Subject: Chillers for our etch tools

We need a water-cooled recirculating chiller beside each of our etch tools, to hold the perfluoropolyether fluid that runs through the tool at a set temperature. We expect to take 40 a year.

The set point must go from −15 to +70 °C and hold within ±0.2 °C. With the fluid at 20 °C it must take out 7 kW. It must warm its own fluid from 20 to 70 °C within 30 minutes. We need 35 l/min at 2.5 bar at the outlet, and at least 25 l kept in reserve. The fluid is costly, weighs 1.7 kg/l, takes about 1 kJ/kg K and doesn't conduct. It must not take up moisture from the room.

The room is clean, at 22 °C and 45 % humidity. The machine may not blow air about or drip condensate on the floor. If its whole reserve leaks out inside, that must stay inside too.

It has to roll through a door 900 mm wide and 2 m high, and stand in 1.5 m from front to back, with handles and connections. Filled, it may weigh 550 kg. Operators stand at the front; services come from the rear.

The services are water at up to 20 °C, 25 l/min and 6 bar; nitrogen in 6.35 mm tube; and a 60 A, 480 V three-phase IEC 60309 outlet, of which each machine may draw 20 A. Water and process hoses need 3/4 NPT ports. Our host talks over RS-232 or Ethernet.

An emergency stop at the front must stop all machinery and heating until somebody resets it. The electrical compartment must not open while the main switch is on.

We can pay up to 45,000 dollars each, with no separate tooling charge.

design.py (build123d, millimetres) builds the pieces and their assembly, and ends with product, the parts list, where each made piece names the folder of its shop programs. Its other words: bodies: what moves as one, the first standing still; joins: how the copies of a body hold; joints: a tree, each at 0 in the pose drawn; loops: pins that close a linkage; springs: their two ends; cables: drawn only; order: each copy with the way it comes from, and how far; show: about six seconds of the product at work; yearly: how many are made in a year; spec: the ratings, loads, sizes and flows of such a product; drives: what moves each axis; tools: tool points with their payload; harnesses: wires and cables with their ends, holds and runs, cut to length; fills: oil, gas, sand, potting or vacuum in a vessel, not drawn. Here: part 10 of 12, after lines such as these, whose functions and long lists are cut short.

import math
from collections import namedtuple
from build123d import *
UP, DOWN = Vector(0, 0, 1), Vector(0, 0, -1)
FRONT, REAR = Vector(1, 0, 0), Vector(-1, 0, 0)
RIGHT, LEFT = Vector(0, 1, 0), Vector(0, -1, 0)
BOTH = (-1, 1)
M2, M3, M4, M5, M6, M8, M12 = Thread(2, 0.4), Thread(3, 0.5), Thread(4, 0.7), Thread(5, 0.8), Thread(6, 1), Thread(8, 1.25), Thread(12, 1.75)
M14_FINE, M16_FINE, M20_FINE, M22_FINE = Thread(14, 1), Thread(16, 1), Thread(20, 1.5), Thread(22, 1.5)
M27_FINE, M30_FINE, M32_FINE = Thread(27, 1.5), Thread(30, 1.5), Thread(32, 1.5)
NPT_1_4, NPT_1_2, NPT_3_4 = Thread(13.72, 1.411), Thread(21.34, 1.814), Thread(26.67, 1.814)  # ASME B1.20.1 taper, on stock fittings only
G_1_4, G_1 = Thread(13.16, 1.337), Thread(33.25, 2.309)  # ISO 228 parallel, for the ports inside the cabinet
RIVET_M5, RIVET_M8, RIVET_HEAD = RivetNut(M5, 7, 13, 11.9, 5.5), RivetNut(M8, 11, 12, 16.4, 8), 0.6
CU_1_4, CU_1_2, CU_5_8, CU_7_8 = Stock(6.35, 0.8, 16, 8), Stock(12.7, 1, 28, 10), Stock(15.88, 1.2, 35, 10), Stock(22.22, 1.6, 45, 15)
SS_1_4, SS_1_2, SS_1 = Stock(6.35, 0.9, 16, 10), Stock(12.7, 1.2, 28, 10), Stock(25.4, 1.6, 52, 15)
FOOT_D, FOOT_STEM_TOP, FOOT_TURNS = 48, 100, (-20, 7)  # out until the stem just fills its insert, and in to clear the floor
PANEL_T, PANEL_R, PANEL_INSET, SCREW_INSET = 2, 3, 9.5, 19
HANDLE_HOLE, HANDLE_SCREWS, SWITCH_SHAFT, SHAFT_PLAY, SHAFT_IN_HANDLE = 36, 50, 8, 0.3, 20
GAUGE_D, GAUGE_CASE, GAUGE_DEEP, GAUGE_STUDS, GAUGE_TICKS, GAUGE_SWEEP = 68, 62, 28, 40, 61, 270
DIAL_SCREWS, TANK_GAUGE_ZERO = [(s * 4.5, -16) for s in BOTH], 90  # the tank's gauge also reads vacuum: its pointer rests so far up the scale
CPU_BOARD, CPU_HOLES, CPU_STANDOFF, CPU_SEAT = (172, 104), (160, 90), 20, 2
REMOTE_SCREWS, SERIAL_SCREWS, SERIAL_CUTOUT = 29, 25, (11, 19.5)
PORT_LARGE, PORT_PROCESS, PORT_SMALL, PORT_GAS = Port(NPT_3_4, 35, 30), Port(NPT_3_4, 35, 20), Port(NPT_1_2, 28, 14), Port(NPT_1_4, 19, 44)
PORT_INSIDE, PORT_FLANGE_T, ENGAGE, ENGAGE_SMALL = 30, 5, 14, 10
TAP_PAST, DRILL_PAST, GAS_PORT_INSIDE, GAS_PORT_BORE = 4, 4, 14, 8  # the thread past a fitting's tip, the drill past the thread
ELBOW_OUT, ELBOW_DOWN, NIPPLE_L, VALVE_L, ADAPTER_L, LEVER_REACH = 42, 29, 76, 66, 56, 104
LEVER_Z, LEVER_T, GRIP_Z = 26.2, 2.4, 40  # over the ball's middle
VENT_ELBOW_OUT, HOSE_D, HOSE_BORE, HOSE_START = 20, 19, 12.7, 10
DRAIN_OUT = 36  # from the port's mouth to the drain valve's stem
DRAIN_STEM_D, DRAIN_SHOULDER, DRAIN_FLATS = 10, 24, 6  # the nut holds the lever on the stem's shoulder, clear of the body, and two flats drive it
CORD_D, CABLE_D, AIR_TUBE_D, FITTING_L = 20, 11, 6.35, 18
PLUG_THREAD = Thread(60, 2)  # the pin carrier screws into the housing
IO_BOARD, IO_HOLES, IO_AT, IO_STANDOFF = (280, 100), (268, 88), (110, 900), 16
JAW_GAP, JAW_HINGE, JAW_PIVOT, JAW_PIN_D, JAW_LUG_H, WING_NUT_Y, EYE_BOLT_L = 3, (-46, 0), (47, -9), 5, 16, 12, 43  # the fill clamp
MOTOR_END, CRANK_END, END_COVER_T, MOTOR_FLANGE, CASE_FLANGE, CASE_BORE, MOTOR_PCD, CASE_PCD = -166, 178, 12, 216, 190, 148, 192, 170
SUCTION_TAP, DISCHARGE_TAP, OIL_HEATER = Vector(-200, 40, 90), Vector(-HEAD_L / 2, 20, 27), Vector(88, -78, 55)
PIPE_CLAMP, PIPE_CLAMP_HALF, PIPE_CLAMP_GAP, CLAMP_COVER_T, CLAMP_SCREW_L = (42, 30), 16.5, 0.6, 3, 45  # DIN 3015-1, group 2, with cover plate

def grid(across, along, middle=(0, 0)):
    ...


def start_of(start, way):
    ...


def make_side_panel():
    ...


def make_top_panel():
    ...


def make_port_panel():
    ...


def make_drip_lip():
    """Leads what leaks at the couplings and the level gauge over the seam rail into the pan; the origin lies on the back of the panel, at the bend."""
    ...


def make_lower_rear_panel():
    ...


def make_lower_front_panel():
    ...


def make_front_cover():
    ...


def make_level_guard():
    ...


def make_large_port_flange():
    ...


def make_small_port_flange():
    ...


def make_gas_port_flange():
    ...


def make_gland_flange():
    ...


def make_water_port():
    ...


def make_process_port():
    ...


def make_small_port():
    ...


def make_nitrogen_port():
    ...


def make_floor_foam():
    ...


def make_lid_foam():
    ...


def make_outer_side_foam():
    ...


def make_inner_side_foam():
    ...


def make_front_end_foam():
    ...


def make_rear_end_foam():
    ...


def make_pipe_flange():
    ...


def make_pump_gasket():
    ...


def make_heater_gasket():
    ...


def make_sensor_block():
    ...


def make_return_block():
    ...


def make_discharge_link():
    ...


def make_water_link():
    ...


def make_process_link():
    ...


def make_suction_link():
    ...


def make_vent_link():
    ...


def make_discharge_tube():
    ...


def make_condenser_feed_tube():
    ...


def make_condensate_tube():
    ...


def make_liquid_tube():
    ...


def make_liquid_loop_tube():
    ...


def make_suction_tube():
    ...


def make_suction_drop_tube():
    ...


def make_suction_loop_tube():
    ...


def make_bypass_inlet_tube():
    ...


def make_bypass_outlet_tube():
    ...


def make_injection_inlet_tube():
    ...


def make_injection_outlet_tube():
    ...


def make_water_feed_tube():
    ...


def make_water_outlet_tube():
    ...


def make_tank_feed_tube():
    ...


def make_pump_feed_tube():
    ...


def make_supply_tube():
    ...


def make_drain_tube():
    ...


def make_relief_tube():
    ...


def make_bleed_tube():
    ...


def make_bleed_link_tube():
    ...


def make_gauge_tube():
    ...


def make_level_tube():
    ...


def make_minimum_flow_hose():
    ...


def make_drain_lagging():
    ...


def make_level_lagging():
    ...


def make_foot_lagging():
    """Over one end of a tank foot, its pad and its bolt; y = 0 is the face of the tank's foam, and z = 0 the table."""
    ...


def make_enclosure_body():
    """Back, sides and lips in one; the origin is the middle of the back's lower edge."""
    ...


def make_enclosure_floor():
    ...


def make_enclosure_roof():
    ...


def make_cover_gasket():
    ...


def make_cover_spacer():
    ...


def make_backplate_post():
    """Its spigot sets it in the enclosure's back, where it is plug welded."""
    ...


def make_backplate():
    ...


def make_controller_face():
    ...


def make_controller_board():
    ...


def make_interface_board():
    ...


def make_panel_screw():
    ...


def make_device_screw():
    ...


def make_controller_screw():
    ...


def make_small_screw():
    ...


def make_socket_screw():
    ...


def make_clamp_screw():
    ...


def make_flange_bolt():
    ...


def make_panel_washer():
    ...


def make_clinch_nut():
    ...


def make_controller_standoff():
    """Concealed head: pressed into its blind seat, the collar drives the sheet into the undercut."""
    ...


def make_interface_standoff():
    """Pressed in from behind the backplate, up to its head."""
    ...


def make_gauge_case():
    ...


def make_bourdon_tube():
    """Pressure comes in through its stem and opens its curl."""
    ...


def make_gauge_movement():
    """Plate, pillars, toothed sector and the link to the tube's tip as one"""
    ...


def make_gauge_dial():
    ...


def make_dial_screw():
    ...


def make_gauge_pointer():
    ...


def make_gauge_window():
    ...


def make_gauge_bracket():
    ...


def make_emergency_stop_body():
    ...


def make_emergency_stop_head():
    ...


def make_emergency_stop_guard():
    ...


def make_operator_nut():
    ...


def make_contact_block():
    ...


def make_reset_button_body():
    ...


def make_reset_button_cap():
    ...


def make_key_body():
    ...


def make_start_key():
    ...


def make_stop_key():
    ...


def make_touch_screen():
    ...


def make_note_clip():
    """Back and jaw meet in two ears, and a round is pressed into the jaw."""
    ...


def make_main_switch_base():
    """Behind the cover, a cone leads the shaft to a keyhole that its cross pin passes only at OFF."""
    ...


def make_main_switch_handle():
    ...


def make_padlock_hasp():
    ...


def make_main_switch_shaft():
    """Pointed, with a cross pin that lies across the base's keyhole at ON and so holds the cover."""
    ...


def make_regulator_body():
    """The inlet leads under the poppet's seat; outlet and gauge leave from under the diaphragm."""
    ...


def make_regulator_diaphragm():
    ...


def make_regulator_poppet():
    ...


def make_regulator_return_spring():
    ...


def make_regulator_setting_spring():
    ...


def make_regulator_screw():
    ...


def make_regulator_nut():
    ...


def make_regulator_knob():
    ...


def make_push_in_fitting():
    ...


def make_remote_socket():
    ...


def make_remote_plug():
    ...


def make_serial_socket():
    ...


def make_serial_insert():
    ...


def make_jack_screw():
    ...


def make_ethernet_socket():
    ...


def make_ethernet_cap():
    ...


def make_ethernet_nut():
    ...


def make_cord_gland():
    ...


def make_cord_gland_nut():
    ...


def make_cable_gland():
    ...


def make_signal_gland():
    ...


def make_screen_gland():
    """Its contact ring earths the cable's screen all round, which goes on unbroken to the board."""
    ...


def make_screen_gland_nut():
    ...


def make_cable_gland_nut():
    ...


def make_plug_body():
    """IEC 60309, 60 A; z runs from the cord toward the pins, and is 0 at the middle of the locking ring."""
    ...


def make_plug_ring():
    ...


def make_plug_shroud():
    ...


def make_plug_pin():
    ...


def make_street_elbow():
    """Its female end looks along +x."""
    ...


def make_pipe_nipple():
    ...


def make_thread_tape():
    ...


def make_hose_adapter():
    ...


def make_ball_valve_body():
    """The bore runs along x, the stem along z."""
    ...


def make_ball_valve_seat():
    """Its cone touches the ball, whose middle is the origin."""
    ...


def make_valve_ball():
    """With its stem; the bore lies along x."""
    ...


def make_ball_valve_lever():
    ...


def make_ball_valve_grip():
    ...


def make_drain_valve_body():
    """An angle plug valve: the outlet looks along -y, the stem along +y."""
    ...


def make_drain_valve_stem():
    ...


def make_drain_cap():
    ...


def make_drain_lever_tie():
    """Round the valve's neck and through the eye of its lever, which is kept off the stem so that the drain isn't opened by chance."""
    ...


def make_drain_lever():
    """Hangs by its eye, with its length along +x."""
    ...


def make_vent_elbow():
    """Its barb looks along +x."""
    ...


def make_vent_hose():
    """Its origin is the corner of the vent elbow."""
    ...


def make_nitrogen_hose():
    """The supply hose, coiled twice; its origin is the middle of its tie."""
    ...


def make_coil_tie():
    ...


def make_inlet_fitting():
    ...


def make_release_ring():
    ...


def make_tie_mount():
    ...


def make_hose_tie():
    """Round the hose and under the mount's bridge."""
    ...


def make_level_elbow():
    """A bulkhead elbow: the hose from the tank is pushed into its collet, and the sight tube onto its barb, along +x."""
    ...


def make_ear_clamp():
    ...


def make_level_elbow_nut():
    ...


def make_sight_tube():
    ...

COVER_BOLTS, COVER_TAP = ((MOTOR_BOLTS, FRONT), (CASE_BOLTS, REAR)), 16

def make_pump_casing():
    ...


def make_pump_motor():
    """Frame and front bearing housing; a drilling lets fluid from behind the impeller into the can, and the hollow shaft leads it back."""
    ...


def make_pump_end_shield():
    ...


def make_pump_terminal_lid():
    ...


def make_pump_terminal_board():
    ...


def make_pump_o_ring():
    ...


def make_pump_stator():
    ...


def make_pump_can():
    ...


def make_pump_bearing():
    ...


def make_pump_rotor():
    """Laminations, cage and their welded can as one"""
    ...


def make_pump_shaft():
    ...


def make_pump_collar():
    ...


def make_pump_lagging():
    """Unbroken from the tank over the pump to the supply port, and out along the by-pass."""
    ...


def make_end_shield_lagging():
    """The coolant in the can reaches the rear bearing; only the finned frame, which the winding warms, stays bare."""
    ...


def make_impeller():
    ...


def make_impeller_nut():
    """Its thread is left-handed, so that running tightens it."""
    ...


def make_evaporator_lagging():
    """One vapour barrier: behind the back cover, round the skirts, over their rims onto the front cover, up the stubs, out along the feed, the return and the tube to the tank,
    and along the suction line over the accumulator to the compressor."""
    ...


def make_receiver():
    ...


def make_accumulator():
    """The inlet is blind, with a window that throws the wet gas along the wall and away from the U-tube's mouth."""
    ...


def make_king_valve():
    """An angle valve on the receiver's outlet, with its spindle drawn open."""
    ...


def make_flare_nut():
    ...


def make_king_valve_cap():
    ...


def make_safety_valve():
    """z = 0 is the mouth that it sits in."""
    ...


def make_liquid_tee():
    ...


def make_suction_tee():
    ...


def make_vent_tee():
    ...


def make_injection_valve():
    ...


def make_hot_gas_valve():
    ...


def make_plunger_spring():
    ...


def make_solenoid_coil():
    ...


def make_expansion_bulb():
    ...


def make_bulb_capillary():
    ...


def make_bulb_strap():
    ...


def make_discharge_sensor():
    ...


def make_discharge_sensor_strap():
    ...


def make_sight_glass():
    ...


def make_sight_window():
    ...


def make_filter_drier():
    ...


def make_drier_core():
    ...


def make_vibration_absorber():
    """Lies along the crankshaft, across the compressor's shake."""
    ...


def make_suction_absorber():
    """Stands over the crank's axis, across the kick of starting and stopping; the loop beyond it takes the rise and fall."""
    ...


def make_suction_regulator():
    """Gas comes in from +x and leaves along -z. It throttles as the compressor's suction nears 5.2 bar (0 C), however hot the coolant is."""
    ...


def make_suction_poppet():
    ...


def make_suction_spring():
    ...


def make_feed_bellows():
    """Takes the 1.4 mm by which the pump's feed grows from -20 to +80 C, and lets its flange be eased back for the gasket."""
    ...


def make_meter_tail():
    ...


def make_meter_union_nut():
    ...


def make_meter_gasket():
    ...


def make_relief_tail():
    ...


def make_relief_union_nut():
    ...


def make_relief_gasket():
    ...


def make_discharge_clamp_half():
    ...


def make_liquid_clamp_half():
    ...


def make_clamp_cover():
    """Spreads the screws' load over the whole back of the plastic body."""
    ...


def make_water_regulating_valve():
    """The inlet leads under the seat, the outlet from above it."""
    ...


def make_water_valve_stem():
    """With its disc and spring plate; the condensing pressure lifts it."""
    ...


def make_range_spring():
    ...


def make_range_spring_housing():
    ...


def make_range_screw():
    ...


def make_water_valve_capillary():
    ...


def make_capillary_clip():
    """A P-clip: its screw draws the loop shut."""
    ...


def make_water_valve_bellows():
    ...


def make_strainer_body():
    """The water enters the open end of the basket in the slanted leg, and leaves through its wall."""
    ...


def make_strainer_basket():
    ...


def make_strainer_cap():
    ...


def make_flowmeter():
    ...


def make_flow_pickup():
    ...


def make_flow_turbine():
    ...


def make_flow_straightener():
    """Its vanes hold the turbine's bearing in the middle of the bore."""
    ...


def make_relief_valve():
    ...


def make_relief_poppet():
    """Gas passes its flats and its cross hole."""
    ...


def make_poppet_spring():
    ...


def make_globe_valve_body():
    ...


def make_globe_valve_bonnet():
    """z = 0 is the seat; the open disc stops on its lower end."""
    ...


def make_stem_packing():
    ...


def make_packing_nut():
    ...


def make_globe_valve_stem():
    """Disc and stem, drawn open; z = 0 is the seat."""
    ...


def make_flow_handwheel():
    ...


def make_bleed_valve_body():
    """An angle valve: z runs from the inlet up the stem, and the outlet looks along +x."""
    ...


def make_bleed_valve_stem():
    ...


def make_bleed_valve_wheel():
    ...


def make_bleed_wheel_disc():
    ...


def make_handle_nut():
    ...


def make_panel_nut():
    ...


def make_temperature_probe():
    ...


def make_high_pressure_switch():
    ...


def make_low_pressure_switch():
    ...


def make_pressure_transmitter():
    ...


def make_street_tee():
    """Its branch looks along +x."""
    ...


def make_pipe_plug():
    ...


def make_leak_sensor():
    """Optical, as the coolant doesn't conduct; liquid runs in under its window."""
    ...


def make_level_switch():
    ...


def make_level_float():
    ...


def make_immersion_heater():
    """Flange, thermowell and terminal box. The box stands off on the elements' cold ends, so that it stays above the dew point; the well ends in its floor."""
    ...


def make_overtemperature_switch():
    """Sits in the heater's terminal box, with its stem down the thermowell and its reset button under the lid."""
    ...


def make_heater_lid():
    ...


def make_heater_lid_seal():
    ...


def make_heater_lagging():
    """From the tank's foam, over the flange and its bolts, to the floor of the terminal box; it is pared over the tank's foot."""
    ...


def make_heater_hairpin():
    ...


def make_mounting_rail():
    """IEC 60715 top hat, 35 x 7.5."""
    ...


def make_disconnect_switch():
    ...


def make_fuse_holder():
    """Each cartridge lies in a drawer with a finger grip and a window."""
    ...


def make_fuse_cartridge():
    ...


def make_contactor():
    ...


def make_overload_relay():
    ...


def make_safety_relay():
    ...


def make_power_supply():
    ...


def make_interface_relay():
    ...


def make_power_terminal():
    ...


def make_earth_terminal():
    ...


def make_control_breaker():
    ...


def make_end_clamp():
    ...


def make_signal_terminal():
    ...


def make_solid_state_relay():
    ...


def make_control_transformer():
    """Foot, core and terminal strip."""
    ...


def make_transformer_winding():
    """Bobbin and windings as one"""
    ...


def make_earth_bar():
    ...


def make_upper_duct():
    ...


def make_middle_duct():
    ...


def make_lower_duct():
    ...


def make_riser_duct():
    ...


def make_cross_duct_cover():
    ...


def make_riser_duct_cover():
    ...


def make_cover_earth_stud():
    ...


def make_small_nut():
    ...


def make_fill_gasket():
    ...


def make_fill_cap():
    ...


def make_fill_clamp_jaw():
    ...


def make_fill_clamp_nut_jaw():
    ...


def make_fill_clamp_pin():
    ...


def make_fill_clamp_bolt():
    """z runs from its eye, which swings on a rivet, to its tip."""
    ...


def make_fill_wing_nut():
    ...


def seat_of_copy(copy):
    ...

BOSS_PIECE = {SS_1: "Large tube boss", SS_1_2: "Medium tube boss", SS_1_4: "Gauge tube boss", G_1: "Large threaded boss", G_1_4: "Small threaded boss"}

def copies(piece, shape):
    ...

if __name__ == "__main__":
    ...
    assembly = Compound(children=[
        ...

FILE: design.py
        *copies("Plunger spring", make_plunger_spring()),  # Plunger spring
        *copies("Liquid tee", make_liquid_tee()),  # Liquid tee
        *copies("Sight glass", make_sight_glass()),  # Sight glass
        *copies("Sight window", make_sight_window()),  # Sight window
        *copies("Accumulator", make_accumulator()),  # Accumulator
        *copies("Suction drop tube", make_suction_drop_tube()),  # Suction drop tube
        *copies("Suction tee", make_suction_tee()),  # Suction tee
        *copies("Suction tube", make_suction_tube()),  # Suction tube
        *copies("Suction loop tube", make_suction_loop_tube()),  # Suction loop tube
        *copies("Injection inlet tube", make_injection_inlet_tube()),  # Injection inlet tube
        *copies("Injection valve", make_injection_valve()),  # Injection valve
        *copies("Injection outlet tube", make_injection_outlet_tube()),  # Injection outlet tube
        *copies("Receiver", make_receiver()),  # Receiver
        *copies("King valve", make_king_valve()),  # King valve
        *copies("King valve cap", make_king_valve_cap()),  # King valve cap
        *copies("Condensate tube", make_condensate_tube()),  # Condensate tube
        *copies("Liquid tube", make_liquid_tube()),  # Liquid tube
        *copies("Filter drier", make_filter_drier()),  # Filter drier
        *copies("Drier core", make_drier_core()),  # Drier core
        *copies("Safety valve", make_safety_valve()),  # Safety valve
        *copies("Liquid loop tube", make_liquid_loop_tube()),  # Liquid loop tube
        *copies("Discharge link", make_discharge_link()),  # Discharge link
        *copies("Vibration absorber", make_vibration_absorber()),  # Vibration absorber
        *copies("Suction link", make_suction_link()),  # Suction link
        *copies("Suction absorber", make_suction_absorber()),  # Suction absorber
        *copies("Suction regulator", make_suction_regulator()),  # Suction regulator
        *copies("Suction poppet", make_suction_poppet()),  # Suction poppet
        *copies("Suction spring", make_suction_spring()),  # Suction spring
        *copies("Discharge tube", make_discharge_tube()),  # Discharge tube
        *copies("Condenser feed tube", make_condenser_feed_tube()),  # Condenser feed tube
        *copies("Bypass inlet tube", make_bypass_inlet_tube()),  # Bypass inlet tube
        *copies("Hot gas valve", make_hot_gas_valve()),  # Hot gas valve
        *copies("Bypass outlet tube", make_bypass_outlet_tube()),  # Bypass outlet tube
        *copies("Discharge clamp half", make_discharge_clamp_half()),  # Discharge clamp half
        *copies("Liquid clamp half", make_liquid_clamp_half()),  # Liquid clamp half
        *copies("Clamp cover", make_clamp_cover()),  # Clamp cover
        *copies("Clamp screw", make_clamp_screw()),  # Clamp screw
        *copies("Water feed tube", make_water_feed_tube()),  # Water feed tube
        *copies("Strainer body", make_strainer_body()),  # Strainer body
        *copies("Strainer basket", make_strainer_basket()),  # Strainer basket
        *copies("Strainer cap", make_strainer_cap()),  # Strainer cap
        *copies("Water regulating valve", make_water_regulating_valve()),  # Water regulating valve
        *copies("Water valve stem", make_water_valve_stem()),  # Water valve stem
        *copies("Range spring", make_range_spring()),  # Range spring
        *copies("Range spring housing", make_range_spring_housing()),  # Range spring housing
        *copies("Range screw", make_range_screw()),  # Range screw
        *copies("Water valve bellows", make_water_valve_bellows()),  # Water valve bellows
        *copies("Water link", make_water_link()),  # Water link
        *copies("Water port", make_water_port()),  # Water port
        *copies("Large port flange", make_large_port_flange()),  # Large port flange
        *copies("Water outlet tube", make_water_outlet_tube()),  # Water outlet tube
        *copies("Tank feed tube", make_tank_feed_tube()),  # Tank feed tube
        *copies("Process link", make_process_link()),  # Process link
        *copies("Sensor block", make_sensor_block()),  # Sensor block
        *copies("Flowmeter", make_flowmeter()),  # Flowmeter
        *copies("Return block", make_return_block()),  # Return block
        *copies("Meter tail", make_meter_tail()),  # Meter tail
        *copies("Meter union nut", make_meter_union_nut()),  # Meter union nut
        *copies("Meter gasket", make_meter_gasket()),  # Meter gasket
        *copies("Feed bellows", make_feed_bellows()),  # Feed bellows
        *copies("Flow turbine", make_flow_turbine()),  # Flow turbine
        *copies("Flow straightener", make_flow_straightener()),  # Flow straightener
        *copies("Process port", make_process_port()),  # Process port
        *copies("Pump feed tube", make_pump_feed_tube()),  # Pump feed tube
        *copies("Pipe flange", make_pipe_flange()),  # Pipe flange
        *copies("Globe valve stem", make_globe_valve_stem()),  # Globe valve stem
        *copies("Globe valve body", make_globe_valve_body()),  # Globe valve body
        *copies("Globe valve bonnet", make_globe_valve_bonnet()),  # Globe valve bonnet
        *copies("Stem packing", make_stem_packing()),  # Stem packing
        *copies("Packing nut", make_packing_nut()),  # Packing nut
        *copies("Flow handwheel", make_flow_handwheel()),  # Flow handwheel
        *copies("Supply tube", make_supply_tube()),  # Supply tube
        *copies("Drain tube", make_drain_tube()),  # Drain tube
        *copies("Small port", make_small_port()),  # Small port
        *copies("Small port flange", make_small_port_flange()),  # Small port flange
        *copies("Relief tube", make_relief_tube()),  # Relief tube
        *copies("Relief valve", make_relief_valve()),  # Relief valve
        *copies("Relief tail", make_relief_tail()),  # Relief tail
        *copies("Relief union nut", make_relief_union_nut()),  # Relief union nut
        *copies("Relief gasket", make_relief_gasket()),  # Relief gasket
        *copies("Relief poppet", make_relief_poppet()),  # Relief poppet
        *copies("Poppet spring", make_poppet_spring()),  # Poppet spring
        *copies("Vent link", make_vent_link()),  # Vent link
        *copies("Vent tee", make_vent_tee()),  # Vent tee
        *copies("Bleed link tube", make_bleed_link_tube()),  # Bleed link tube
        *copies("Bleed valve stem", make_bleed_valve_stem()),  # Bleed valve stem
        *copies("Bleed valve body", make_bleed_valve_body()),  # Bleed valve body
        *copies("Bleed tube", make_bleed_tube()),  # Bleed tube
        *copies("Gauge tube", make_gauge_tube()),  # Gauge tube
        *copies("Level tube", make_level_tube()),  # Level tube
        *copies("Minimum flow hose", make_minimum_flow_hose()),  # Minimum flow hose
        *copies("Pump motor", make_pump_motor()),  # Pump motor
        *copies("Pump casing", make_pump_casing()),  # Pump casing
        *copies("Pump O ring", make_pump_o_ring()),  # Pump O ring
        *copies("Pump end shield", make_pump_end_shield()),  # Pump end shield
        *copies("Pump stator", make_pump_stator()),  # Pump stator
        *copies("Pump shaft", make_pump_shaft()),  # Pump shaft
        *copies("Pump collar", make_pump_collar()),  # Pump collar
        *copies("Pump lagging", make_pump_lagging()),  # Pump lagging
        *copies("Pump rotor", make_pump_rotor()),  # Pump rotor
        *copies("Impeller", make_impeller()),  # Impeller
        *copies("Impeller nut", make_impeller_nut()),  # Impeller nut
        *copies("Pump can", make_pump_can()),  # Pump can
        *copies("Pump bearing", make_pump_bearing()),  # Pump bearing
        *copies("Pump terminal board", make_pump_terminal_board()),  # Pump terminal board
        *copies("Socket screw", make_socket_screw()),  # Socket screw
        *copies("Device screw", make_device_screw()),  # Device screw
        *copies("Pump terminal lid", make_pump_terminal_lid()),  # Pump terminal lid
        *copies("Pump gasket", make_pump_gasket()),  # Pump gasket
        *copies("Flange bolt", make_flange_bolt()),  # Flange bolt
        *copies("Floor foam", make_floor_foam()),  # Floor foam
        *copies("Rear end foam", make_rear_end_foam()),  # Rear end foam
        *copies("Front end foam", make_front_end_foam()),  # Front end foam
        *copies("Outer side foam", make_outer_side_foam()),  # Outer side foam
        *copies("Inner side foam", make_inner_side_foam()),  # Inner side foam
        *copies("Lid foam", make_lid_foam()),  # Lid foam
        *copies("Expansion bulb", make_expansion_bulb()),  # Expansion bulb
        *copies("Bulb strap", make_bulb_strap()),  # Bulb strap
        *copies("Flare nut", make_flare_nut()),  # Flare nut
        *copies("Bulb capillary", make_bulb_capillary()),  # Bulb capillary
        *copies("Water valve capillary", make_water_valve_capillary()),  # Water valve capillary
        *copies("Capillary clip", make_capillary_clip()),  # Capillary clip
        *copies("Drain lagging", make_drain_lagging()),  # Drain lagging
        *copies("Level lagging", make_level_lagging()),  # Level lagging
        *copies("Evaporator lagging", make_evaporator_lagging()),  # Evaporator lagging
        *copies("End shield lagging", make_end_shield_lagging()),  # End shield lagging
        *copies("Foot lagging", make_foot_lagging()),  # Foot lagging
        *copies("Heater gasket", make_heater_gasket()),  # Heater gasket
        *copies("Immersion heater", make_immersion_heater()),  # Immersion heater
        *copies("Heater lid", make_heater_lid()),  # Heater lid
        *copies("Heater lid seal", make_heater_lid_seal()),  # Heater lid seal
        *copies("Heater lagging", make_heater_lagging()),  # Heater lagging
        *copies("Heater hairpin", make_heater_hairpin()),  # Heater hairpin
        *copies("Overtemperature switch", make_overtemperature_switch()),  # Overtemperature switch
        *copies("Level switch", make_level_switch()),  # Level switch
        *copies("Level float", make_level_float()),  # Level float
        *copies("Push in fitting", make_push_in_fitting()),  # Push in fitting
        *copies("Temperature probe", make_temperature_probe()),  # Temperature probe
        *copies("Pipe plug", make_pipe_plug()),  # Pipe plug
        *copies("Leak sensor", make_leak_sensor()),  # Leak sensor
        *copies("Street tee", make_street_tee()),  # Street tee
        *copies("Pressure transmitter", make_pressure_transmitter()),  # Pressure transmitter
        *copies("Flow pickup", make_flow_pickup()),  # Flow pickup
        *copies("High pressure switch", make_high_pressure_switch()),  # High pressure switch
        *copies("Low pressure switch", make_low_pressure_switch()),  # Low pressure switch
        *copies("Discharge sensor", make_discharge_sensor()),  # Discharge sensor
        *copies("Discharge sensor strap", make_discharge_sensor_strap()),  # Discharge sensor strap
        *copies("Solenoid coil", make_solenoid_coil()),  # Solenoid coil
        *copies("Tie mount", make_tie_mount()),  # Tie mount
        *copies("Enclosure body", make_enclosure_body()),  # Enclosure body
        *copies("Enclosure floor", make_enclosure_floor()),  # Enclosure floor
        *copies("Enclosure roof", make_enclosure_roof()),  # Enclosure roof
        *copies("Backplate post", make_backplate_post()),  # Backplate post
        *copies("Small nut", make_small_nut()),  # Small nut
        *copies("Clinch nut", make_clinch_nut()),  # Clinch nut
        *copies("Cover spacer", make_cover_spacer()),  # Cover spacer
        *copies("Cord gland", make_cord_gland()),  # Cord gland
        *copies("Cord gland nut", make_cord_gland_nut()),  # Cord gland nut
        *copies("Cable gland", make_cable_gland()),  # Cable gland
        *copies("Cable gland nut", make_cable_gland_nut()),  # Cable gland nut
        *copies("Signal gland", make_signal_gland()),  # Signal gland
        *copies("Screen gland", make_screen_gland()),  # Screen gland
        *copies("Screen gland nut", make_screen_gland_nut()),  # Screen gland nut
        *copies("Backplate", make_backplate()),  # Backplate
        *copies("Interface standoff", make_interface_standoff()),  # Interface standoff
        *copies("Mounting rail", make_mounting_rail()),  # Mounting rail
        *copies("Upper duct", make_upper_duct()),  # Upper duct
        *copies("Middle duct", make_middle_duct()),  # Middle duct
        *copies("Lower duct", make_lower_duct()),  # Lower duct
        *copies("Riser duct", make_riser_duct()),  # Riser duct
        *copies("Solid state relay", make_solid_state_relay()),  # Solid state relay
        *copies("Earth bar", make_earth_bar()),  # Earth bar
        *copies("Control transformer", make_control_transformer()),  # Control transformer
        *copies("Transformer winding", make_transformer_winding()),  # Transformer winding
        *copies("Interface board", make_interface_board()),  # Interface board
        *copies("Small screw", make_small_screw()),  # Small screw
        *copies("Disconnect switch", make_disconnect_switch()),  # Disconnect switch
        *copies("Main switch shaft", make_main_switch_shaft()),  # Main switch shaft
        *copies("Fuse holder", make_fuse_holder()),  # Fuse holder
        *copies("Fuse cartridge", make_fuse_cartridge()),  # Fuse cartridge
        *copies("Contactor", make_contactor()),  # Contactor
        *copies("Overload relay", make_overload_relay()),  # Overload relay
        *copies("Safety relay", make_safety_relay()),  # Safety relay
        *copies("Power supply", make_power_supply()),  # Power supply
        *copies("Interface relay", make_interface_relay()),  # Interface relay
        *copies("Power terminal", make_power_terminal()),  # Power terminal
        *copies("Earth terminal", make_earth_terminal()),  # Earth terminal
        *copies("Control breaker", make_control_breaker()),  # Control breaker
        *copies("End clamp", make_end_clamp()),  # End clamp
        *copies("Signal terminal", make_signal_terminal()),  # Signal terminal
        *copies("Controller face", make_controller_face()),  # Controller face
        *copies("Controller standoff", make_controller_standoff()),  # Controller standoff
        *copies("Touch screen", make_touch_screen()),  # Touch screen
        *copies("Key body", make_key_body()),  # Key body
        *copies("Start key", make_start_key()),  # Start key
        *copies("Stop key", make_stop_key()),  # Stop key
        *copies("Controller board", make_controller_board()),  # Controller board
        *copies("Controller screw", make_controller_screw()),  # Controller screw
        *copies("Note clip", make_note_clip()),  # Note clip
        *copies("Gauge case", make_gauge_case()),  # Gauge case
        *copies("Bourdon tube", make_bourdon_tube()),  # Bourdon tube
        *copies("Gauge movement", make_gauge_movement()),  # Gauge movement
        *copies("Gauge dial", make_gauge_dial()),  # Gauge dial
        *copies("Gauge window", make_gauge_window()),  # Gauge window
        *copies("Gauge pointer", make_gauge_pointer()),  # Gauge pointer
        *copies("Dial screw", make_dial_screw()),  # Dial screw
        *copies("Emergency stop guard", make_emergency_stop_guard()),  # Emergency stop guard
        *copies("Emergency stop body", make_emergency_stop_body()),  # Emergency stop body
        *copies("Emergency stop head", make_emergency_stop_head()),  # Emergency stop head
        *copies("Operator nut", make_operator_nut()),  # Operator nut
        *copies("Contact block", make_contact_block()),  # Contact block
        *copies("Port panel", make_port_panel()),  # Port panel
        *copies("Drip lip", make_drip_lip()),  # Drip lip
        *copies("Cover earth stud", make_cover_earth_stud()),  # Cover earth stud
        *copies("Gauge bracket", make_gauge_bracket()),  # Gauge bracket
        *copies("Nitrogen port", make_nitrogen_port()),  # Nitrogen port
        *copies("Gas port flange", make_gas_port_flange()),  # Gas port flange
        *copies("Gland flange", make_gland_flange()),  # Gland flange
        *copies("Inlet fitting", make_inlet_fitting()),  # Inlet fitting
        *copies("Release ring", make_release_ring()),  # Release ring
        *copies("Regulator body", make_regulator_body()),  # Regulator body
        *copies("Regulator diaphragm", make_regulator_diaphragm()),  # Regulator diaphragm
        *copies("Regulator poppet", make_regulator_poppet()),  # Regulator poppet
        *copies("Regulator return spring", make_regulator_return_spring()),  # Regulator return spring
        *copies("Regulator setting spring", make_regulator_setting_spring()),  # Regulator setting spring
        *copies("Regulator screw", make_regulator_screw()),  # Regulator screw
        *copies("Regulator nut", make_regulator_nut()),  # Regulator nut
        *copies("Regulator knob", make_regulator_knob()),  # Regulator knob
        *copies("Remote socket", make_remote_socket()),  # Remote socket
        *copies("Remote plug", make_remote_plug()),  # Remote plug
        *copies("Serial socket", make_serial_socket()),  # Serial socket
        *copies("Serial insert", make_serial_insert()),  # Serial insert
        *copies("Jack screw", make_jack_screw()),  # Jack screw
        *copies("Ethernet socket", make_ethernet_socket()),  # Ethernet socket
        *copies("Ethernet nut", make_ethernet_nut()),  # Ethernet nut
        *copies("Ethernet cap", make_ethernet_cap()),  # Ethernet cap
        *copies("Level guard", make_level_guard()),  # Level guard
        *copies("Sight tube", make_sight_tube()),  # Sight tube
        *copies("Ear clamp", make_ear_clamp()),  # Ear clamp

        *copies("Level elbow", make_level_elbow()),  # Level elbow
        *copies("Level elbow nut", make_level_elbow_nut()),  # Level elbow nut
        *copies("Panel washer", make_panel_washer()),  # Panel washer
        *copies("Panel screw", make_panel_screw()),  # Panel screw
        *copies("Panel nut", make_panel_nut()),  # Panel nut
        *copies("Bleed valve wheel", make_bleed_valve_wheel()),  # Bleed valve wheel
        *copies("Bleed wheel disc", make_bleed_wheel_disc()),  # Bleed wheel disc
        *copies("Handle nut", make_handle_nut()),  # Handle nut
        *copies("Cross duct cover", make_cross_duct_cover()),  # Cross duct cover
        *copies("Riser duct cover", make_riser_duct_cover()),  # Riser duct cover
        *copies("Cover gasket", make_cover_gasket()),  # Cover gasket
        *copies("Front cover", make_front_cover()),  # Front cover
        *copies("Main switch base", make_main_switch_base()),  # Main switch base
        *copies("Main switch handle", make_main_switch_handle()),  # Main switch handle
        *copies("Padlock hasp", make_padlock_hasp()),  # Padlock hasp
        *copies("Reset button body", make_reset_button_body()),  # Reset button body
        *copies("Reset button cap", make_reset_button_cap()),  # Reset button cap
        *copies("Lower front panel", make_lower_front_panel()),  # Lower front panel
        *copies("Lower rear panel", make_lower_rear_panel()),  # Lower rear panel
        *copies("Side panel", make_side_panel()),  # Side panel
        *copies("Top panel", make_top_panel()),  # Top panel
        *copies("Fill gasket", make_fill_gasket()),  # Fill gasket
        *copies("Fill cap", make_fill_cap()),  # Fill cap
        *copies("Fill clamp jaw", make_fill_clamp_jaw()),  # Fill clamp jaw
        *copies("Fill clamp nut jaw", make_fill_clamp_nut_jaw()),  # Fill clamp nut jaw
        *copies("Fill clamp pin", make_fill_clamp_pin()),  # Fill clamp pin
        *copies("Fill clamp bolt", make_fill_clamp_bolt()),  # Fill clamp bolt
        *copies("Fill wing nut", make_fill_wing_nut()),  # Fill wing nut
        *copies("Street elbow", make_street_elbow()),  # Street elbow
        *copies("Thread tape", make_thread_tape()),  # Thread tape
        *copies("Pipe nipple", make_pipe_nipple()),  # Pipe nipple
        *copies("Ball valve body", make_ball_valve_body()),  # Ball valve body
        *copies("Ball valve seat", make_ball_valve_seat()),  # Ball valve seat
        *copies("Valve ball", make_valve_ball()),  # Valve ball
        *copies("Ball valve lever", make_ball_valve_lever()),  # Ball valve lever
        *copies("Ball valve grip", make_ball_valve_grip()),  # Ball valve grip
        *copies("Hose adapter", make_hose_adapter()),  # Hose adapter
        *copies("Drain valve body", make_drain_valve_body()),  # Drain valve body
        *copies("Drain valve stem", make_drain_valve_stem()),  # Drain valve stem
        *copies("Drain cap", make_drain_cap()),  # Drain cap
        *copies("Drain lever", make_drain_lever()),  # Drain lever
        *copies("Drain lever tie", make_drain_lever_tie()),  # Drain lever tie
        *copies("Vent elbow", make_vent_elbow()),  # Vent elbow
        *copies("Vent hose", make_vent_hose()),  # Vent hose
        *copies("Hose tie", make_hose_tie()),  # Hose tie
        *copies("Nitrogen hose", make_nitrogen_hose()),  # Nitrogen hose
        *copies("Coil tie", make_coil_tie()),  # Coil tie
        *copies("Plug body", make_plug_body()),  # Plug body
        *copies("Plug ring", make_plug_ring()),  # Plug ring
        *copies("Plug shroud", make_plug_shroud()),  # Plug shroud
        *copies("Plug pin", make_plug_pin()),  # Plug pin
    ])


def made(material, finish, *names, **more):
    return {name: {"folder": name.lower().replace(" ", "_"), "material": material, "finish": finish, **more} for name in names}


def bought(name, material, finish, grams, *threads, **more):
    return {"bought": name, "material": material, "finish": finish, "grams": grams, **({"threads": list(threads)} if threads else {}), **more}


def parts_of(name, material, finish, grams):
    """Parts of one bought unit that are of one material; grams gives the mass of each."""
    return {piece: bought(name, material, finish, mass) for piece, mass in grams.items()}


def thread(is_male, size, start, length, way):
    start = start_of(start, way)
    return {"male": is_male, "d": size.d, "pitch": size.pitch, "from": list(start), "to": list(start + way * length)}


def male(size, start, length, way=UP):
    return thread(True, size, start, length, way)


def female(size, start, length, way=UP):
    return thread(False, size, start, length, way)


def union_ends(union, reach):
    return [male(union.thread, way * reach, union.engage + 4, -way) for way in (UP, DOWN)]


def union_parts(name, union, size, tail_grams, nut_grams):
    unit = f"flat-face weld union {size}: tail {union.stock.d}, nut and EPDM gasket"
    return {f"{name} tail": bought(unit, ACID_PROOF, "stainless", tail_grams), f"{name} gasket": bought(unit, "rubber EPDM", "black rubber", 1),
            f"{name} union nut": bought(unit, ACID_PROOF, "stainless", nut_grams, female(union.thread, -union.engage, union.engage + 4))}


def joint(name, kind, point, axis, on="frame", **more):
    return {"name": name, "type": kind, "on": on, "moves": name, "at": list(point), "axis": list(axis), **more}


def sprung(moving_body, spring, size):
    fixed, moving = ((seat_of_copy(spring) * Pos(size.way * distance)).position for distance in (size.fixed, size.moving))
    return {"copy": spring, "from": ["frame", list(fixed)], "to": [moving_body, list(moving)]}


BLUE, CREAM, GREEN, BLACK, RED, YELLOW = "#17507a paint", "#d6cfb8 paint", "#2f6b4a paint", "black plastic", "#b01e28 plastic", "#e0b010 plastic"
STAINLESS, ACID_PROOF, SPRING_WIRE, STEEL, NYLON, SWITCHGEAR = "stainless steel 304", "stainless steel 316", "stainless spring steel 301", "mild steel S235", "PA6", "PA6-GF30 V0"
COMPRESSOR_UNIT = "semi-hermetic compressor, 2 cylinders 50 x 39, 16 m3/h, R-507, motor 480 V 3-phase 3.7 kW 1750 rpm, with service valves and crankcase heater"
PUMP_UNIT = "canned-motor centrifugal pump, stainless, 45 l/min at 3.4 bar, motor 480 V 3-phase 1.5 kW 3450 rpm"
EXCHANGER_UNIT = "copper-brazed plate heat exchanger, 40 plates 108 x 522, 2.1 m2, M8 studs, certified for 45 bar"
CASTOR_UNIT = "swivel castor with side brake, 125 x 50, plate 114 x 102, 300 kg"
FOOT_UNIT = "levelling foot M12 x 90, swivelling nylon pad 48, 500 kg"
MOUNT_UNIT = "rubber buffer mount 40 x 30 M8, stud 20 mm and tapped hole"
GAUGE_UNIT = "panel pressure gauge 63, stainless, back entry (supply 0 to 4 bar, nitrogen 0 to 1 bar, tank -1 to 2 bar)"
EMO_UNIT = "emergency stop button 22 mm, 40 mm head, twist release"
RESET_UNIT = "flush push button 22 mm, spring return"
KEY_UNIT = "lit push button 16 mm, 18 x 24, 24 V, spring return, 1 NO"
SWITCH_UNIT = "main circuit breaker and disconnect switch 3-pole 30 A 480 V, finger-proof terminals (IP20), with shaft and padlockable door-interlock handle"
REGULATOR_UNIT = "nitrogen pressure regulator 0 to 1 bar, panel mount, push-in ports, with outlet check valve"
BALL_VALVE_UNIT = "ball valve 3/4 NPT, female, lever, full bore, 40 bar"
DRAIN_UNIT = "angle plug valve 1/2 NPT, male, 40 bar"
GLOBE_UNIT = "globe valve DN20, stainless, tube sockets 25.4, 40 bar"
BLEED_UNIT = "angle needle valve, stainless, panel mount, tube sockets 12.7"
PLUG_UNIT = "pin-and-sleeve plug IEC 60309, 60 A 480 V, 3P+E, IP67"
KING_UNIT = "receiver angle valve with seal cap, 1/2 spigot x 1/2 socket, 33 bar"
SOLENOID_UNIT = "refrigerant solenoid valve, normally closed, direct acting, pulse rated (liquid 1/2, orifice 4; hot gas 1/2 x 5/8, orifice 3.5; injection 1/4, orifice 0.9)"
COIL_UNIT = "clip-on solenoid coil 120 V 12 W"
EXPANSION_UNIT = "thermostatic expansion valve R-507, 9 kW, pressure limiting, 1/2 sockets"
LIMITER_UNIT = "crankcase pressure regulator, angle, 7/8 sockets, set to 5.2 bar"
SIGHT_UNIT = "sight glass with moisture indicator, 1/2 sockets"
DRIER_UNIT = "filter drier 16 cubic inch, 1/2 sockets"
WATER_VALVE_UNIT = "pressure-actuated water regulating valve 3/4, 7/8 sockets"
STRAINER_UNIT = "Y strainer 3/4, bronze, solder ends 7/8, stainless basket with 0.8 slots, 20 bar"
FUSE_UNIT = "fuse holder 3-pole 30 A 600 V, double terminals for 2 x 6 mm2, with class CC fuses"
TRANSFORMER_UNIT = "control transformer 480 V to 120 V, 300 VA"
METER_UNIT = "turbine flowmeter 8 to 80 l/min, G1 1/4 flat-face ends"
RELIEF_UNIT = "in-line relief valve, opens at 0.9 bar, G3/4 flat-face ends"
LEVEL_UNIT = "two-point float level switch, G1 with sealing ring, 24 V"
HEATER_UNIT = "flanged immersion heater 480 V 3-phase 4500 W, six folded hairpins at 1.6 W/cm2, stand-off terminal box, with hand-reset thermostat cut-out 130 C in a sheath well"
CLAMP_UNIT = "hinged sanitary clamp 2 inch with wing nut"
INLET_UNIT = "push-in fitting 1/4 NPT for tube 6.35, with release ring"
SERIAL_UNIT = "D-sub socket DE-9, panel mount"
SMALL_NPT, SMALL_G = (male(size, -ENGAGE_SMALL, ENGAGE_SMALL + 2) for size in (NPT_1_4, G_1_4))

PIECES = {
    **made(STEEL, BLUE, "Front left post", "Front right post", "Rear left post", "Rear right post", "Base side rail", "Top side rail", "Shelf side rail", "Cross rail",
           "Top front rail", "Top rear rail", "Seam rail", "Base rear rail", "Shelf rail", "Shelf post", "Shelf tie", "Exchanger stand", "Top tie",
           "Cable arm", "Discharge post", "Liquid post", "Clamp plate", "Post cap", "Foot insert", "Panel tab", "Deck", "Pan rim", "Castor pad", "Exchanger bar", "Fascia",
           "Enclosure runner", "Enclosure stop", "Valve bracket"),
    **made("aluminium 5052-H32", CREAM, "Side panel", "Top panel", "Port panel", "Lower rear panel", "Lower front panel", "Front cover"),
    **made("aluminium 5052-H32", BLUE, "Level guard"),
    **made("aluminium 5052-H32", "black paint", "Controller face"),
    **made("aluminium 5052-H32", "aluminium", "Backplate", "Cover spacer", "Drip lip"),
    **made("steel DC01", "light grey paint", "Enclosure body", "Enclosure floor", "Enclosure roof"),
    **made(STEEL, "light grey paint", "Backplate post"),
    **made(STAINLESS, "stainless", "Large port flange", "Small port flange", "Gas port flange", "Gland flange",
           "Tank shell", "Tank side", "Tank front end", "Tank rear end", "Tank baffle", "Tank lid", "Tank foot", "Vortex breaker", "Return pipe", "Lifting lug",
           *BOSS_PIECE.values(), "Heater ring", "Fill neck", "Fill ferrule", "Pipe flange", "Sensor block", "Return block", "Process link", "Vent link",
           "Tank feed tube", "Pump feed tube", "Supply tube", "Drain tube", "Relief tube", "Bleed tube", "Bleed link tube", "Gauge tube"),
    **made("copper", "copper", "Liquid link", "Water link", "Suction link", "Discharge link", "Discharge tube", "Condenser feed tube", "Condensate tube", "Liquid tube", "Liquid loop tube",
           "Evaporator feed tube", "Suction tube", "Suction drop tube", "Suction loop tube", "Bypass inlet tube", "Bypass outlet tube", "Injection inlet tube",
           "Injection outlet tube", "Water feed tube", "Water outlet tube"),
    **made("phenolic laminate", "#6b4226 plastic", "Tank pad", "Exchanger pad"),
    **made("foam", "black rubber", "Floor foam", "Lid foam", "Outer side foam", "Inner side foam", "Front end foam", "Rear end foam", "Cover gasket"),
    **made("rubber EPDM", "black rubber", "Pump gasket", "Heater gasket"),
    **made("FR4", "green", "Controller board", "Interface board"),

    "Panel screw": {"bought": "ISO7045 M5x16", "finish": "stainless"},
    "Device screw": {"bought": "ISO7045 M4x10", "finish": "stainless"},
    "Controller screw": {"bought": "ISO7045 M4x10", "finish": "blackened steel"},
    "Small screw": {"bought": "ISO7045 M3x6", "finish": "stainless"},
    "Socket screw": {"bought": "ISO4762 M6x25", "finish": "stainless"},
    "Clamp screw": {"bought": f"ISO4762 M6x{CLAMP_SCREW_L}", "finish": "stainless"},
    "Short bolt": {"bought": "ISO4017 M8x12"},  # M8 bolts that have no lock nut go in with thread locker
    "Mount bolt": {"bought": "ISO4017 M8x20"},
    "Flange bolt": {"bought": "ISO4017 M8x25", "finish": "stainless"},
    "Tank bolt": {"bought": "ISO4017 M8x40", "finish": "stainless"},
    "Hex nut": {"bought": "ISO4032 M8", "finish": "stainless"},
    "Clinch nut": {"bought": "CLINCH M5"},
    "Controller standoff": bought(f"concealed-head self-clinching standoff M3 x {CPU_STANDOFF}", "zinc steel", "zinc steel", 1.5, female(M3, CPU_SEAT, CPU_STANDOFF - CPU_SEAT)),
    "Interface standoff": bought(f"self-clinching standoff M3 x {IO_STANDOFF}", "zinc steel", "zinc steel", 1, female(M3, 0, IO_STANDOFF)),
    "Panel washer": bought("finishing washer M5, 15 across, raised rim, stainless", STAINLESS, "stainless", 1.6),
    **{piece: bought(f"blind rivet nut M{size.thread.d}, thin head {size.head}, sheet 0.5-3, steel", "zinc steel", "zinc steel", grams, female(size.thread, -size.length, size.threaded))
       for piece, size, grams in (("Panel rivet nut", RIVET_M5, 1.6), ("Tank rivet nut", RIVET_M8, 5))},
    "Jack screw": bought("D-sub jack screw M3 x 6", "brass", "nickel", 1, male(M3, -6, 6)),

    "Foot pad": bought(FOOT_UNIT, NYLON, "white plastic", 45),
    "Foot stem": bought(FOOT_UNIT, STAINLESS, "stainless", 80, male(M12, 37, FOOT_STEM_TOP - 37)),
    "Castor plate": bought(CASTOR_UNIT, "zinc steel", "zinc steel", 550),
    "Castor fork": bought(CASTOR_UNIT, "zinc steel", "zinc steel", 650),
    "Castor wheel": bought(CASTOR_UNIT, NYLON, BLACK, 600),

    "Gauge case": bought(GAUGE_UNIT, STAINLESS, "chrome", 150, *[male(M5, (s * GAUGE_STUDS / 2, 0, -GAUGE_DEEP), 12, DOWN) for s in BOTH]),
    "Gauge dial": bought(GAUGE_UNIT, "aluminium", "white paint", 7),
    "Bourdon tube": bought(GAUGE_UNIT, "brass", "brass", 33),
    "Gauge movement": bought(GAUGE_UNIT, "brass", "brass", 10, *[female(M2, (x, y, -7), 5) for x, y in DIAL_SCREWS]),
    "Dial screw": bought(GAUGE_UNIT, "brass", "brass", 0.2, male(M2, -6, 5)),
    "Gauge pointer": bought(GAUGE_UNIT, "aluminium", "black paint", 0.4),
    "Gauge window": bought(GAUGE_UNIT, "PC", "clear", 6),
    "Gauge bracket": bought("U-clamp for a panel gauge 63", "zinc steel", "zinc steel", 38),
    "Emergency stop body": bought(EMO_UNIT, NYLON, BLACK, 14, male(M22_FINE, -15, 15)),
    "Emergency stop head": bought(EMO_UNIT, NYLON, RED, 18),
    "Emergency stop guard": bought("guard ring 76 for an emergency off button, SEMI S2", NYLON, YELLOW, 30),
    "Operator nut": bought("ring nut M22 x 1.5", NYLON, "grey plastic", 3, female(M22_FINE, 0, 6)),
    "Contact block": bought("clip-on contact block for a 22 mm operator, 2 NC + 1 NO, 24 V 3 A", NYLON, "grey plastic", 30),
    "Reset button body": bought(RESET_UNIT, "zinc", "chrome", 45, male(M22_FINE, -15, 15)),
    "Reset button cap": bought(RESET_UNIT, NYLON, BLACK, 2),
    "Key body": bought(KEY_UNIT, NYLON, BLACK, 9, male(M16_FINE, -12, 12)),
    "Start key": bought(KEY_UNIT, "PC", "#109048 plastic", 2),
    "Stop key": bought(KEY_UNIT, "PC", RED, 2),
    "Touch screen": bought("touch screen module 5.7 inch, 320 x 240, serial, 5 V 2 W", "glass", "#4a4d52 plastic", 220),
    "Note clip": bought("self-adhesive note clip 56 x 62, polished", STAINLESS, "chrome", 55),
    "Main switch base": bought(SWITCH_UNIT, SWITCHGEAR, YELLOW, 60, *[female(M4, (0, s * HANDLE_SCREWS / 2, 0), 12) for s in BOTH]),
    "Main switch handle": bought(SWITCH_UNIT, SWITCHGEAR, RED, 90),
    "Padlock hasp": bought(SWITCH_UNIT, "zinc", "chrome", 30),
    "Main switch shaft": bought(SWITCH_UNIT, "zinc steel", "zinc steel", 110),
    "Disconnect switch": bought(SWITCH_UNIT, SWITCHGEAR, "dark grey plastic", 320),
    "Regulator body": bought(REGULATOR_UNIT, "aluminium", "black paint", 180, male(M30_FINE, -PANEL_T, 12), female(M6, 16, 12)),
    "Regulator screw": bought(REGULATOR_UNIT, "brass", "brass", 9, male(M6, 10, 20)),
    "Regulator poppet": bought(REGULATOR_UNIT, "brass", "brass", 1),
    "Regulator diaphragm": bought(REGULATOR_UNIT, "rubber NBR", "black rubber", 2),
    **parts_of(REGULATOR_UNIT, SPRING_WIRE, "stainless", {"Regulator setting spring": 5, "Regulator return spring": 0.2}),
    "Regulator knob": bought(REGULATOR_UNIT, "acetal (POM)", BLACK, 25),
    "Regulator nut": bought("panel nut M30 x 1.5, fluted", "acetal (POM)", BLACK, 12, female(M30_FINE, 0, 8)),
    "Push in fitting": bought("push-in fitting G1/4 form E for tube 6.35, stainless", STAINLESS, "stainless", 38, SMALL_G),
    "Level tube": bought("PFA hose 6.35 x 4, cut to fit", "PFA", "white plastic", 9, flexible=True),
    "Minimum flow hose": bought("PFA hose 6.35 x 4, 1 m", "PFA", "white plastic", 42, flexible=True),
    "Inlet fitting": bought(INLET_UNIT, STAINLESS, "stainless", 22, SMALL_NPT),
    "Release ring": bought(INLET_UNIT, "acetal (POM)", "#e8642c plastic", 0.45),
    "Nitrogen hose": bought("polyurethane hose 6.35 x 4, 1.7 m", "TPU", "#1058c0 plastic", 40, flexible=True, tube=AIR_TUBE_D),
    "Coil tie": bought("cable tie 4.8 x 250", NYLON, "white plastic", 2, flexible=True),
    "Remote socket": bought("circular plastic socket, square flange, 14 pins", SWITCHGEAR, BLACK, 22, male(M27_FINE, 3, 11),
                            *[female(M3, (x, y, -PANEL_T), 4, DOWN) for x, y in grid(REMOTE_SCREWS, REMOTE_SCREWS)]),
    "Remote plug": bought("circular plastic plug with backshell, 14 pins", SWITCHGEAR, BLACK, 24, female(M27_FINE, 4, 10)),
    "Serial socket": bought(SERIAL_UNIT, "zinc steel", "nickel", 9, *[female(M3, (0, s * SERIAL_SCREWS / 2, -PANEL_T), 4, DOWN) for s in BOTH]),
    "Serial insert": bought(SERIAL_UNIT, SWITCHGEAR, BLACK, 0.5),
    "Ethernet socket": bought("bulkhead RJ45 socket M27, IP67", SWITCHGEAR, BLACK, 28, male(M27_FINE, -14, 14), male(M27_FINE, 4, 12)),
    "Ethernet nut": bought("lock nut M27 x 1.5", NYLON, BLACK, 2, female(M27_FINE, 0, 5)),
    "Ethernet cap": bought("dust cap M27 x 1.5 with tether", NYLON, BLACK, 8, female(M27_FINE, 4, 14)),
    "Cord gland": bought("cable gland M32 x 1.5, cable 18 to 25", NYLON, BLACK, 35, male(M32_FINE, -12, 12)),
    "Cord gland nut": bought("lock nut M32 x 1.5", NYLON, BLACK, 4, female(M32_FINE, 0, 6)),
    "Cable gland": bought("cable gland M20 x 1.5, cable 6 to 12", NYLON, BLACK, 10, male(M20_FINE, -12, 12)),
    "Signal gland": bought("cable gland M20 x 1.5, cable 4 to 8", NYLON, BLACK, 11, male(M20_FINE, -12, 12)),
    "Screen gland": bought("EMC cable gland M20 x 1.5, cable 4 to 8, nickel-plated brass", "brass", "nickel", 45, male(M20_FINE, -12, 12)),
    "Screen gland nut": bought("EMC lock nut M20 x 1.5, with teeth that cut through paint", "brass", "nickel", 8, female(M20_FINE, 0, 5)),
    "Cable gland nut": bought("lock nut M20 x 1.5", NYLON, BLACK, 2, female(M20_FINE, 0, 5)),
    "Plug body": bought(PLUG_UNIT, NYLON, "#b4b6bc plastic", 620, female(PLUG_THREAD, -22, 16)),
    "Plug ring": bought(PLUG_UNIT, NYLON, "#8e1a26 plastic", 60),
    "Plug shroud": bought(PLUG_UNIT, NYLON, "#8e1a26 plastic", 110, male(PLUG_THREAD, -20, 14)),
    "Plug pin": bought(PLUG_UNIT, "brass", "brass", 28),

    **{piece: bought(f"weld coupling, {size} NPT female x tube {stock.d}", STAINLESS, "stainless", grams, female(port.thread, UP * (PANEL_T + port.proud), ENGAGE + TAP_PAST, DOWN))
       for piece, port, size, stock, grams in (("Water port", PORT_LARGE, "3/4", CU_7_8, 280), ("Process port", PORT_PROCESS, "3/4", SS_1, 200), ("Small port", PORT_SMALL, "1/2", SS_1_2, 140))},
    "Nitrogen port": bought("long pipe coupling 1/4 NPT", STAINLESS, "stainless", 85, female(NPT_1_4, -GAS_PORT_INSIDE, ENGAGE_SMALL + TAP_PAST),
                            female(NPT_1_4, UP * (PANEL_T + PORT_GAS.proud), ENGAGE_SMALL + TAP_PAST, DOWN)),
    "Street elbow": bought("street elbow 3/4 NPT, bronze", "bronze", "#b08a68 paint", 190, male(NPT_3_4, -ENGAGE, ENGAGE + 4), female(NPT_3_4, (ELBOW_DOWN, 0, ELBOW_OUT), ENGAGE + 1, REAR)),
    "Pipe nipple": bought("pipe nipple 3/4 NPT x 76, red brass", "brass", "copper", 130, male(NPT_3_4, 0, ENGAGE + 4), male(NPT_3_4, NIPPLE_L - ENGAGE - 4, ENGAGE + 4)),
    "Hose adapter": bought("hose coupling plug, 3/4 NPT male, brass", "brass", "brass", 260, male(NPT_3_4, -ENGAGE, ENGAGE + 4)),
    "Thread tape": bought("PTFE thread seal tape 12 x 0.1, four turns", "PTFE", "white plastic", 0.3, flexible=True),
    "Ball valve body": bought(BALL_VALVE_UNIT, "brass", "brass", 260, *[female(NPT_3_4, VALVE_L / 2 - ENGAGE - 1, ENGAGE + 1, way) for way in (FRONT, REAR)]),
    "Ball valve seat": bought(BALL_VALVE_UNIT, "PTFE", "white plastic", 5),
    "Valve ball": bought(BALL_VALVE_UNIT, "brass", "brass", 65, male(M5, LEVER_Z + LEVER_T, 6)),
    "Ball valve lever": bought(BALL_VALVE_UNIT, "zinc steel", "brass", 35),
    "Ball valve grip": bought(BALL_VALVE_UNIT, "PVC", "white plastic", 6),
    "Drain valve body": bought(DRAIN_UNIT, "brass", "brass", 330, male(NPT_1_2, -ENGAGE, ENGAGE + 2), male(NPT_1_2, (0, -20, DRAIN_OUT), 16, LEFT)),
    "Drain valve stem": bought(DRAIN_UNIT, "brass", "brass", 50, male(M8, DRAIN_SHOULDER, 12)),
    "Drain cap": bought("pipe cap 1/2 NPT, bronze", "bronze", "#b08a68 paint", 80, female(NPT_1_2, 0, ENGAGE)),
    "Drain lever": bought("lever with vinyl grip for a 1/2 valve", "zinc steel", "#f0cc10 plastic", 20),
    "Drain lever tie": bought("cable tie 3.6 x 200", NYLON, "white plastic", 1, flexible=True),
    "Vent elbow": bought("hose elbow 1/2 NPT x 1/2 barb", "PP", BLACK, 12, male(NPT_1_2, -ENGAGE, ENGAGE + 2)),
    "Vent hose": bought("clear polyurethane hose 12.7 x 19, 1.4 m", "TPU", "clear", 270, flexible=True, tube=HOSE_D),
    "Tie mount": bought("self-adhesive cable tie mount 28 x 28", NYLON, "white plastic", 2),
    "Hose tie": bought("cable tie 4.8 x 120", NYLON, "white plastic", 1, flexible=True),
    "Level elbow": bought("bulkhead elbow, push-in collet 6.35 x hose barb 6.35, natural PVDF", "PVDF", "clear", 6, male(M14_FINE, -17, 17)),
    "Ear clamp": bought("one-ear hose clip 10.5, stainless", STAINLESS, "stainless", 1),
    "Level elbow nut": bought("bulkhead nut M14 x 1", STAINLESS, "stainless", 4, female(M14_FINE, 0, 4)),
    "Sight tube": bought("clear FEP tube 9.53 x 6.35", "FEP", "clear", 28),
    "Fill gasket": bought("sanitary clamp gasket 2 inch", "rubber EPDM", "black rubber", 3),
    "Fill cap": bought("sanitary end cap 2 inch", STAINLESS, "stainless", 120),
    "Fill clamp jaw": bought(CLAMP_UNIT, STAINLESS, "stainless", 125),
    "Fill clamp nut jaw": bought(CLAMP_UNIT, STAINLESS, "stainless", 125),
    "Fill clamp pin": bought(CLAMP_UNIT, STAINLESS, "stainless", 3),
    "Fill clamp bolt": bought(CLAMP_UNIT, STAINLESS, "stainless", 20, male(M8, 15, EYE_BOLT_L - 15)),
    "Fill wing nut": bought(CLAMP_UNIT, STAINLESS, "stainless", 38, female(M8, 0, 26)),

    "Compressor motor cover": bought(COMPRESSOR_UNIT, "cast iron", GREEN, 3600, female(NPT_1_4, SUCTION_TAP, 12, FRONT)),
    "Compressor head": bought(COMPRESSOR_UNIT, "cast iron", GREEN, 3100, female(NPT_1_4, DISCHARGE_TAP, 12, FRONT)),
    "Compressor housing": bought(COMPRESSOR_UNIT, "cast iron", GREEN, 30000, *[female(M8, head + way * END_COVER_T, COVER_TAP, way) for heads, way in COVER_BOLTS for head in heads]),
    "Compressor bearing cover": bought(COMPRESSOR_UNIT, "cast iron", GREEN, 3500),
    **parts_of(COMPRESSOR_UNIT, "steel", "steel", {"Compressor stator": 14700, "Compressor rotor": 4560, "Crankshaft": 3200, "Rotor key": 44, "Crank collar": 105, "Oil slinger": 260, "Wrist pin": 39,
                                                   "Valve plate": 1170, "Suction reed": 2, "Discharge reed": 2, "Reed stop": 14, "Compressor head bolt": 32}),
    **parts_of(COMPRESSOR_UNIT, "aluminium", "aluminium", {"Connecting rod": 130, "Piston": 128}),
    **parts_of(COMPRESSOR_UNIT, "aramid fibre sheet", "dark grey plastic", {"Cylinder gasket": 10, "Head gasket": 7}),
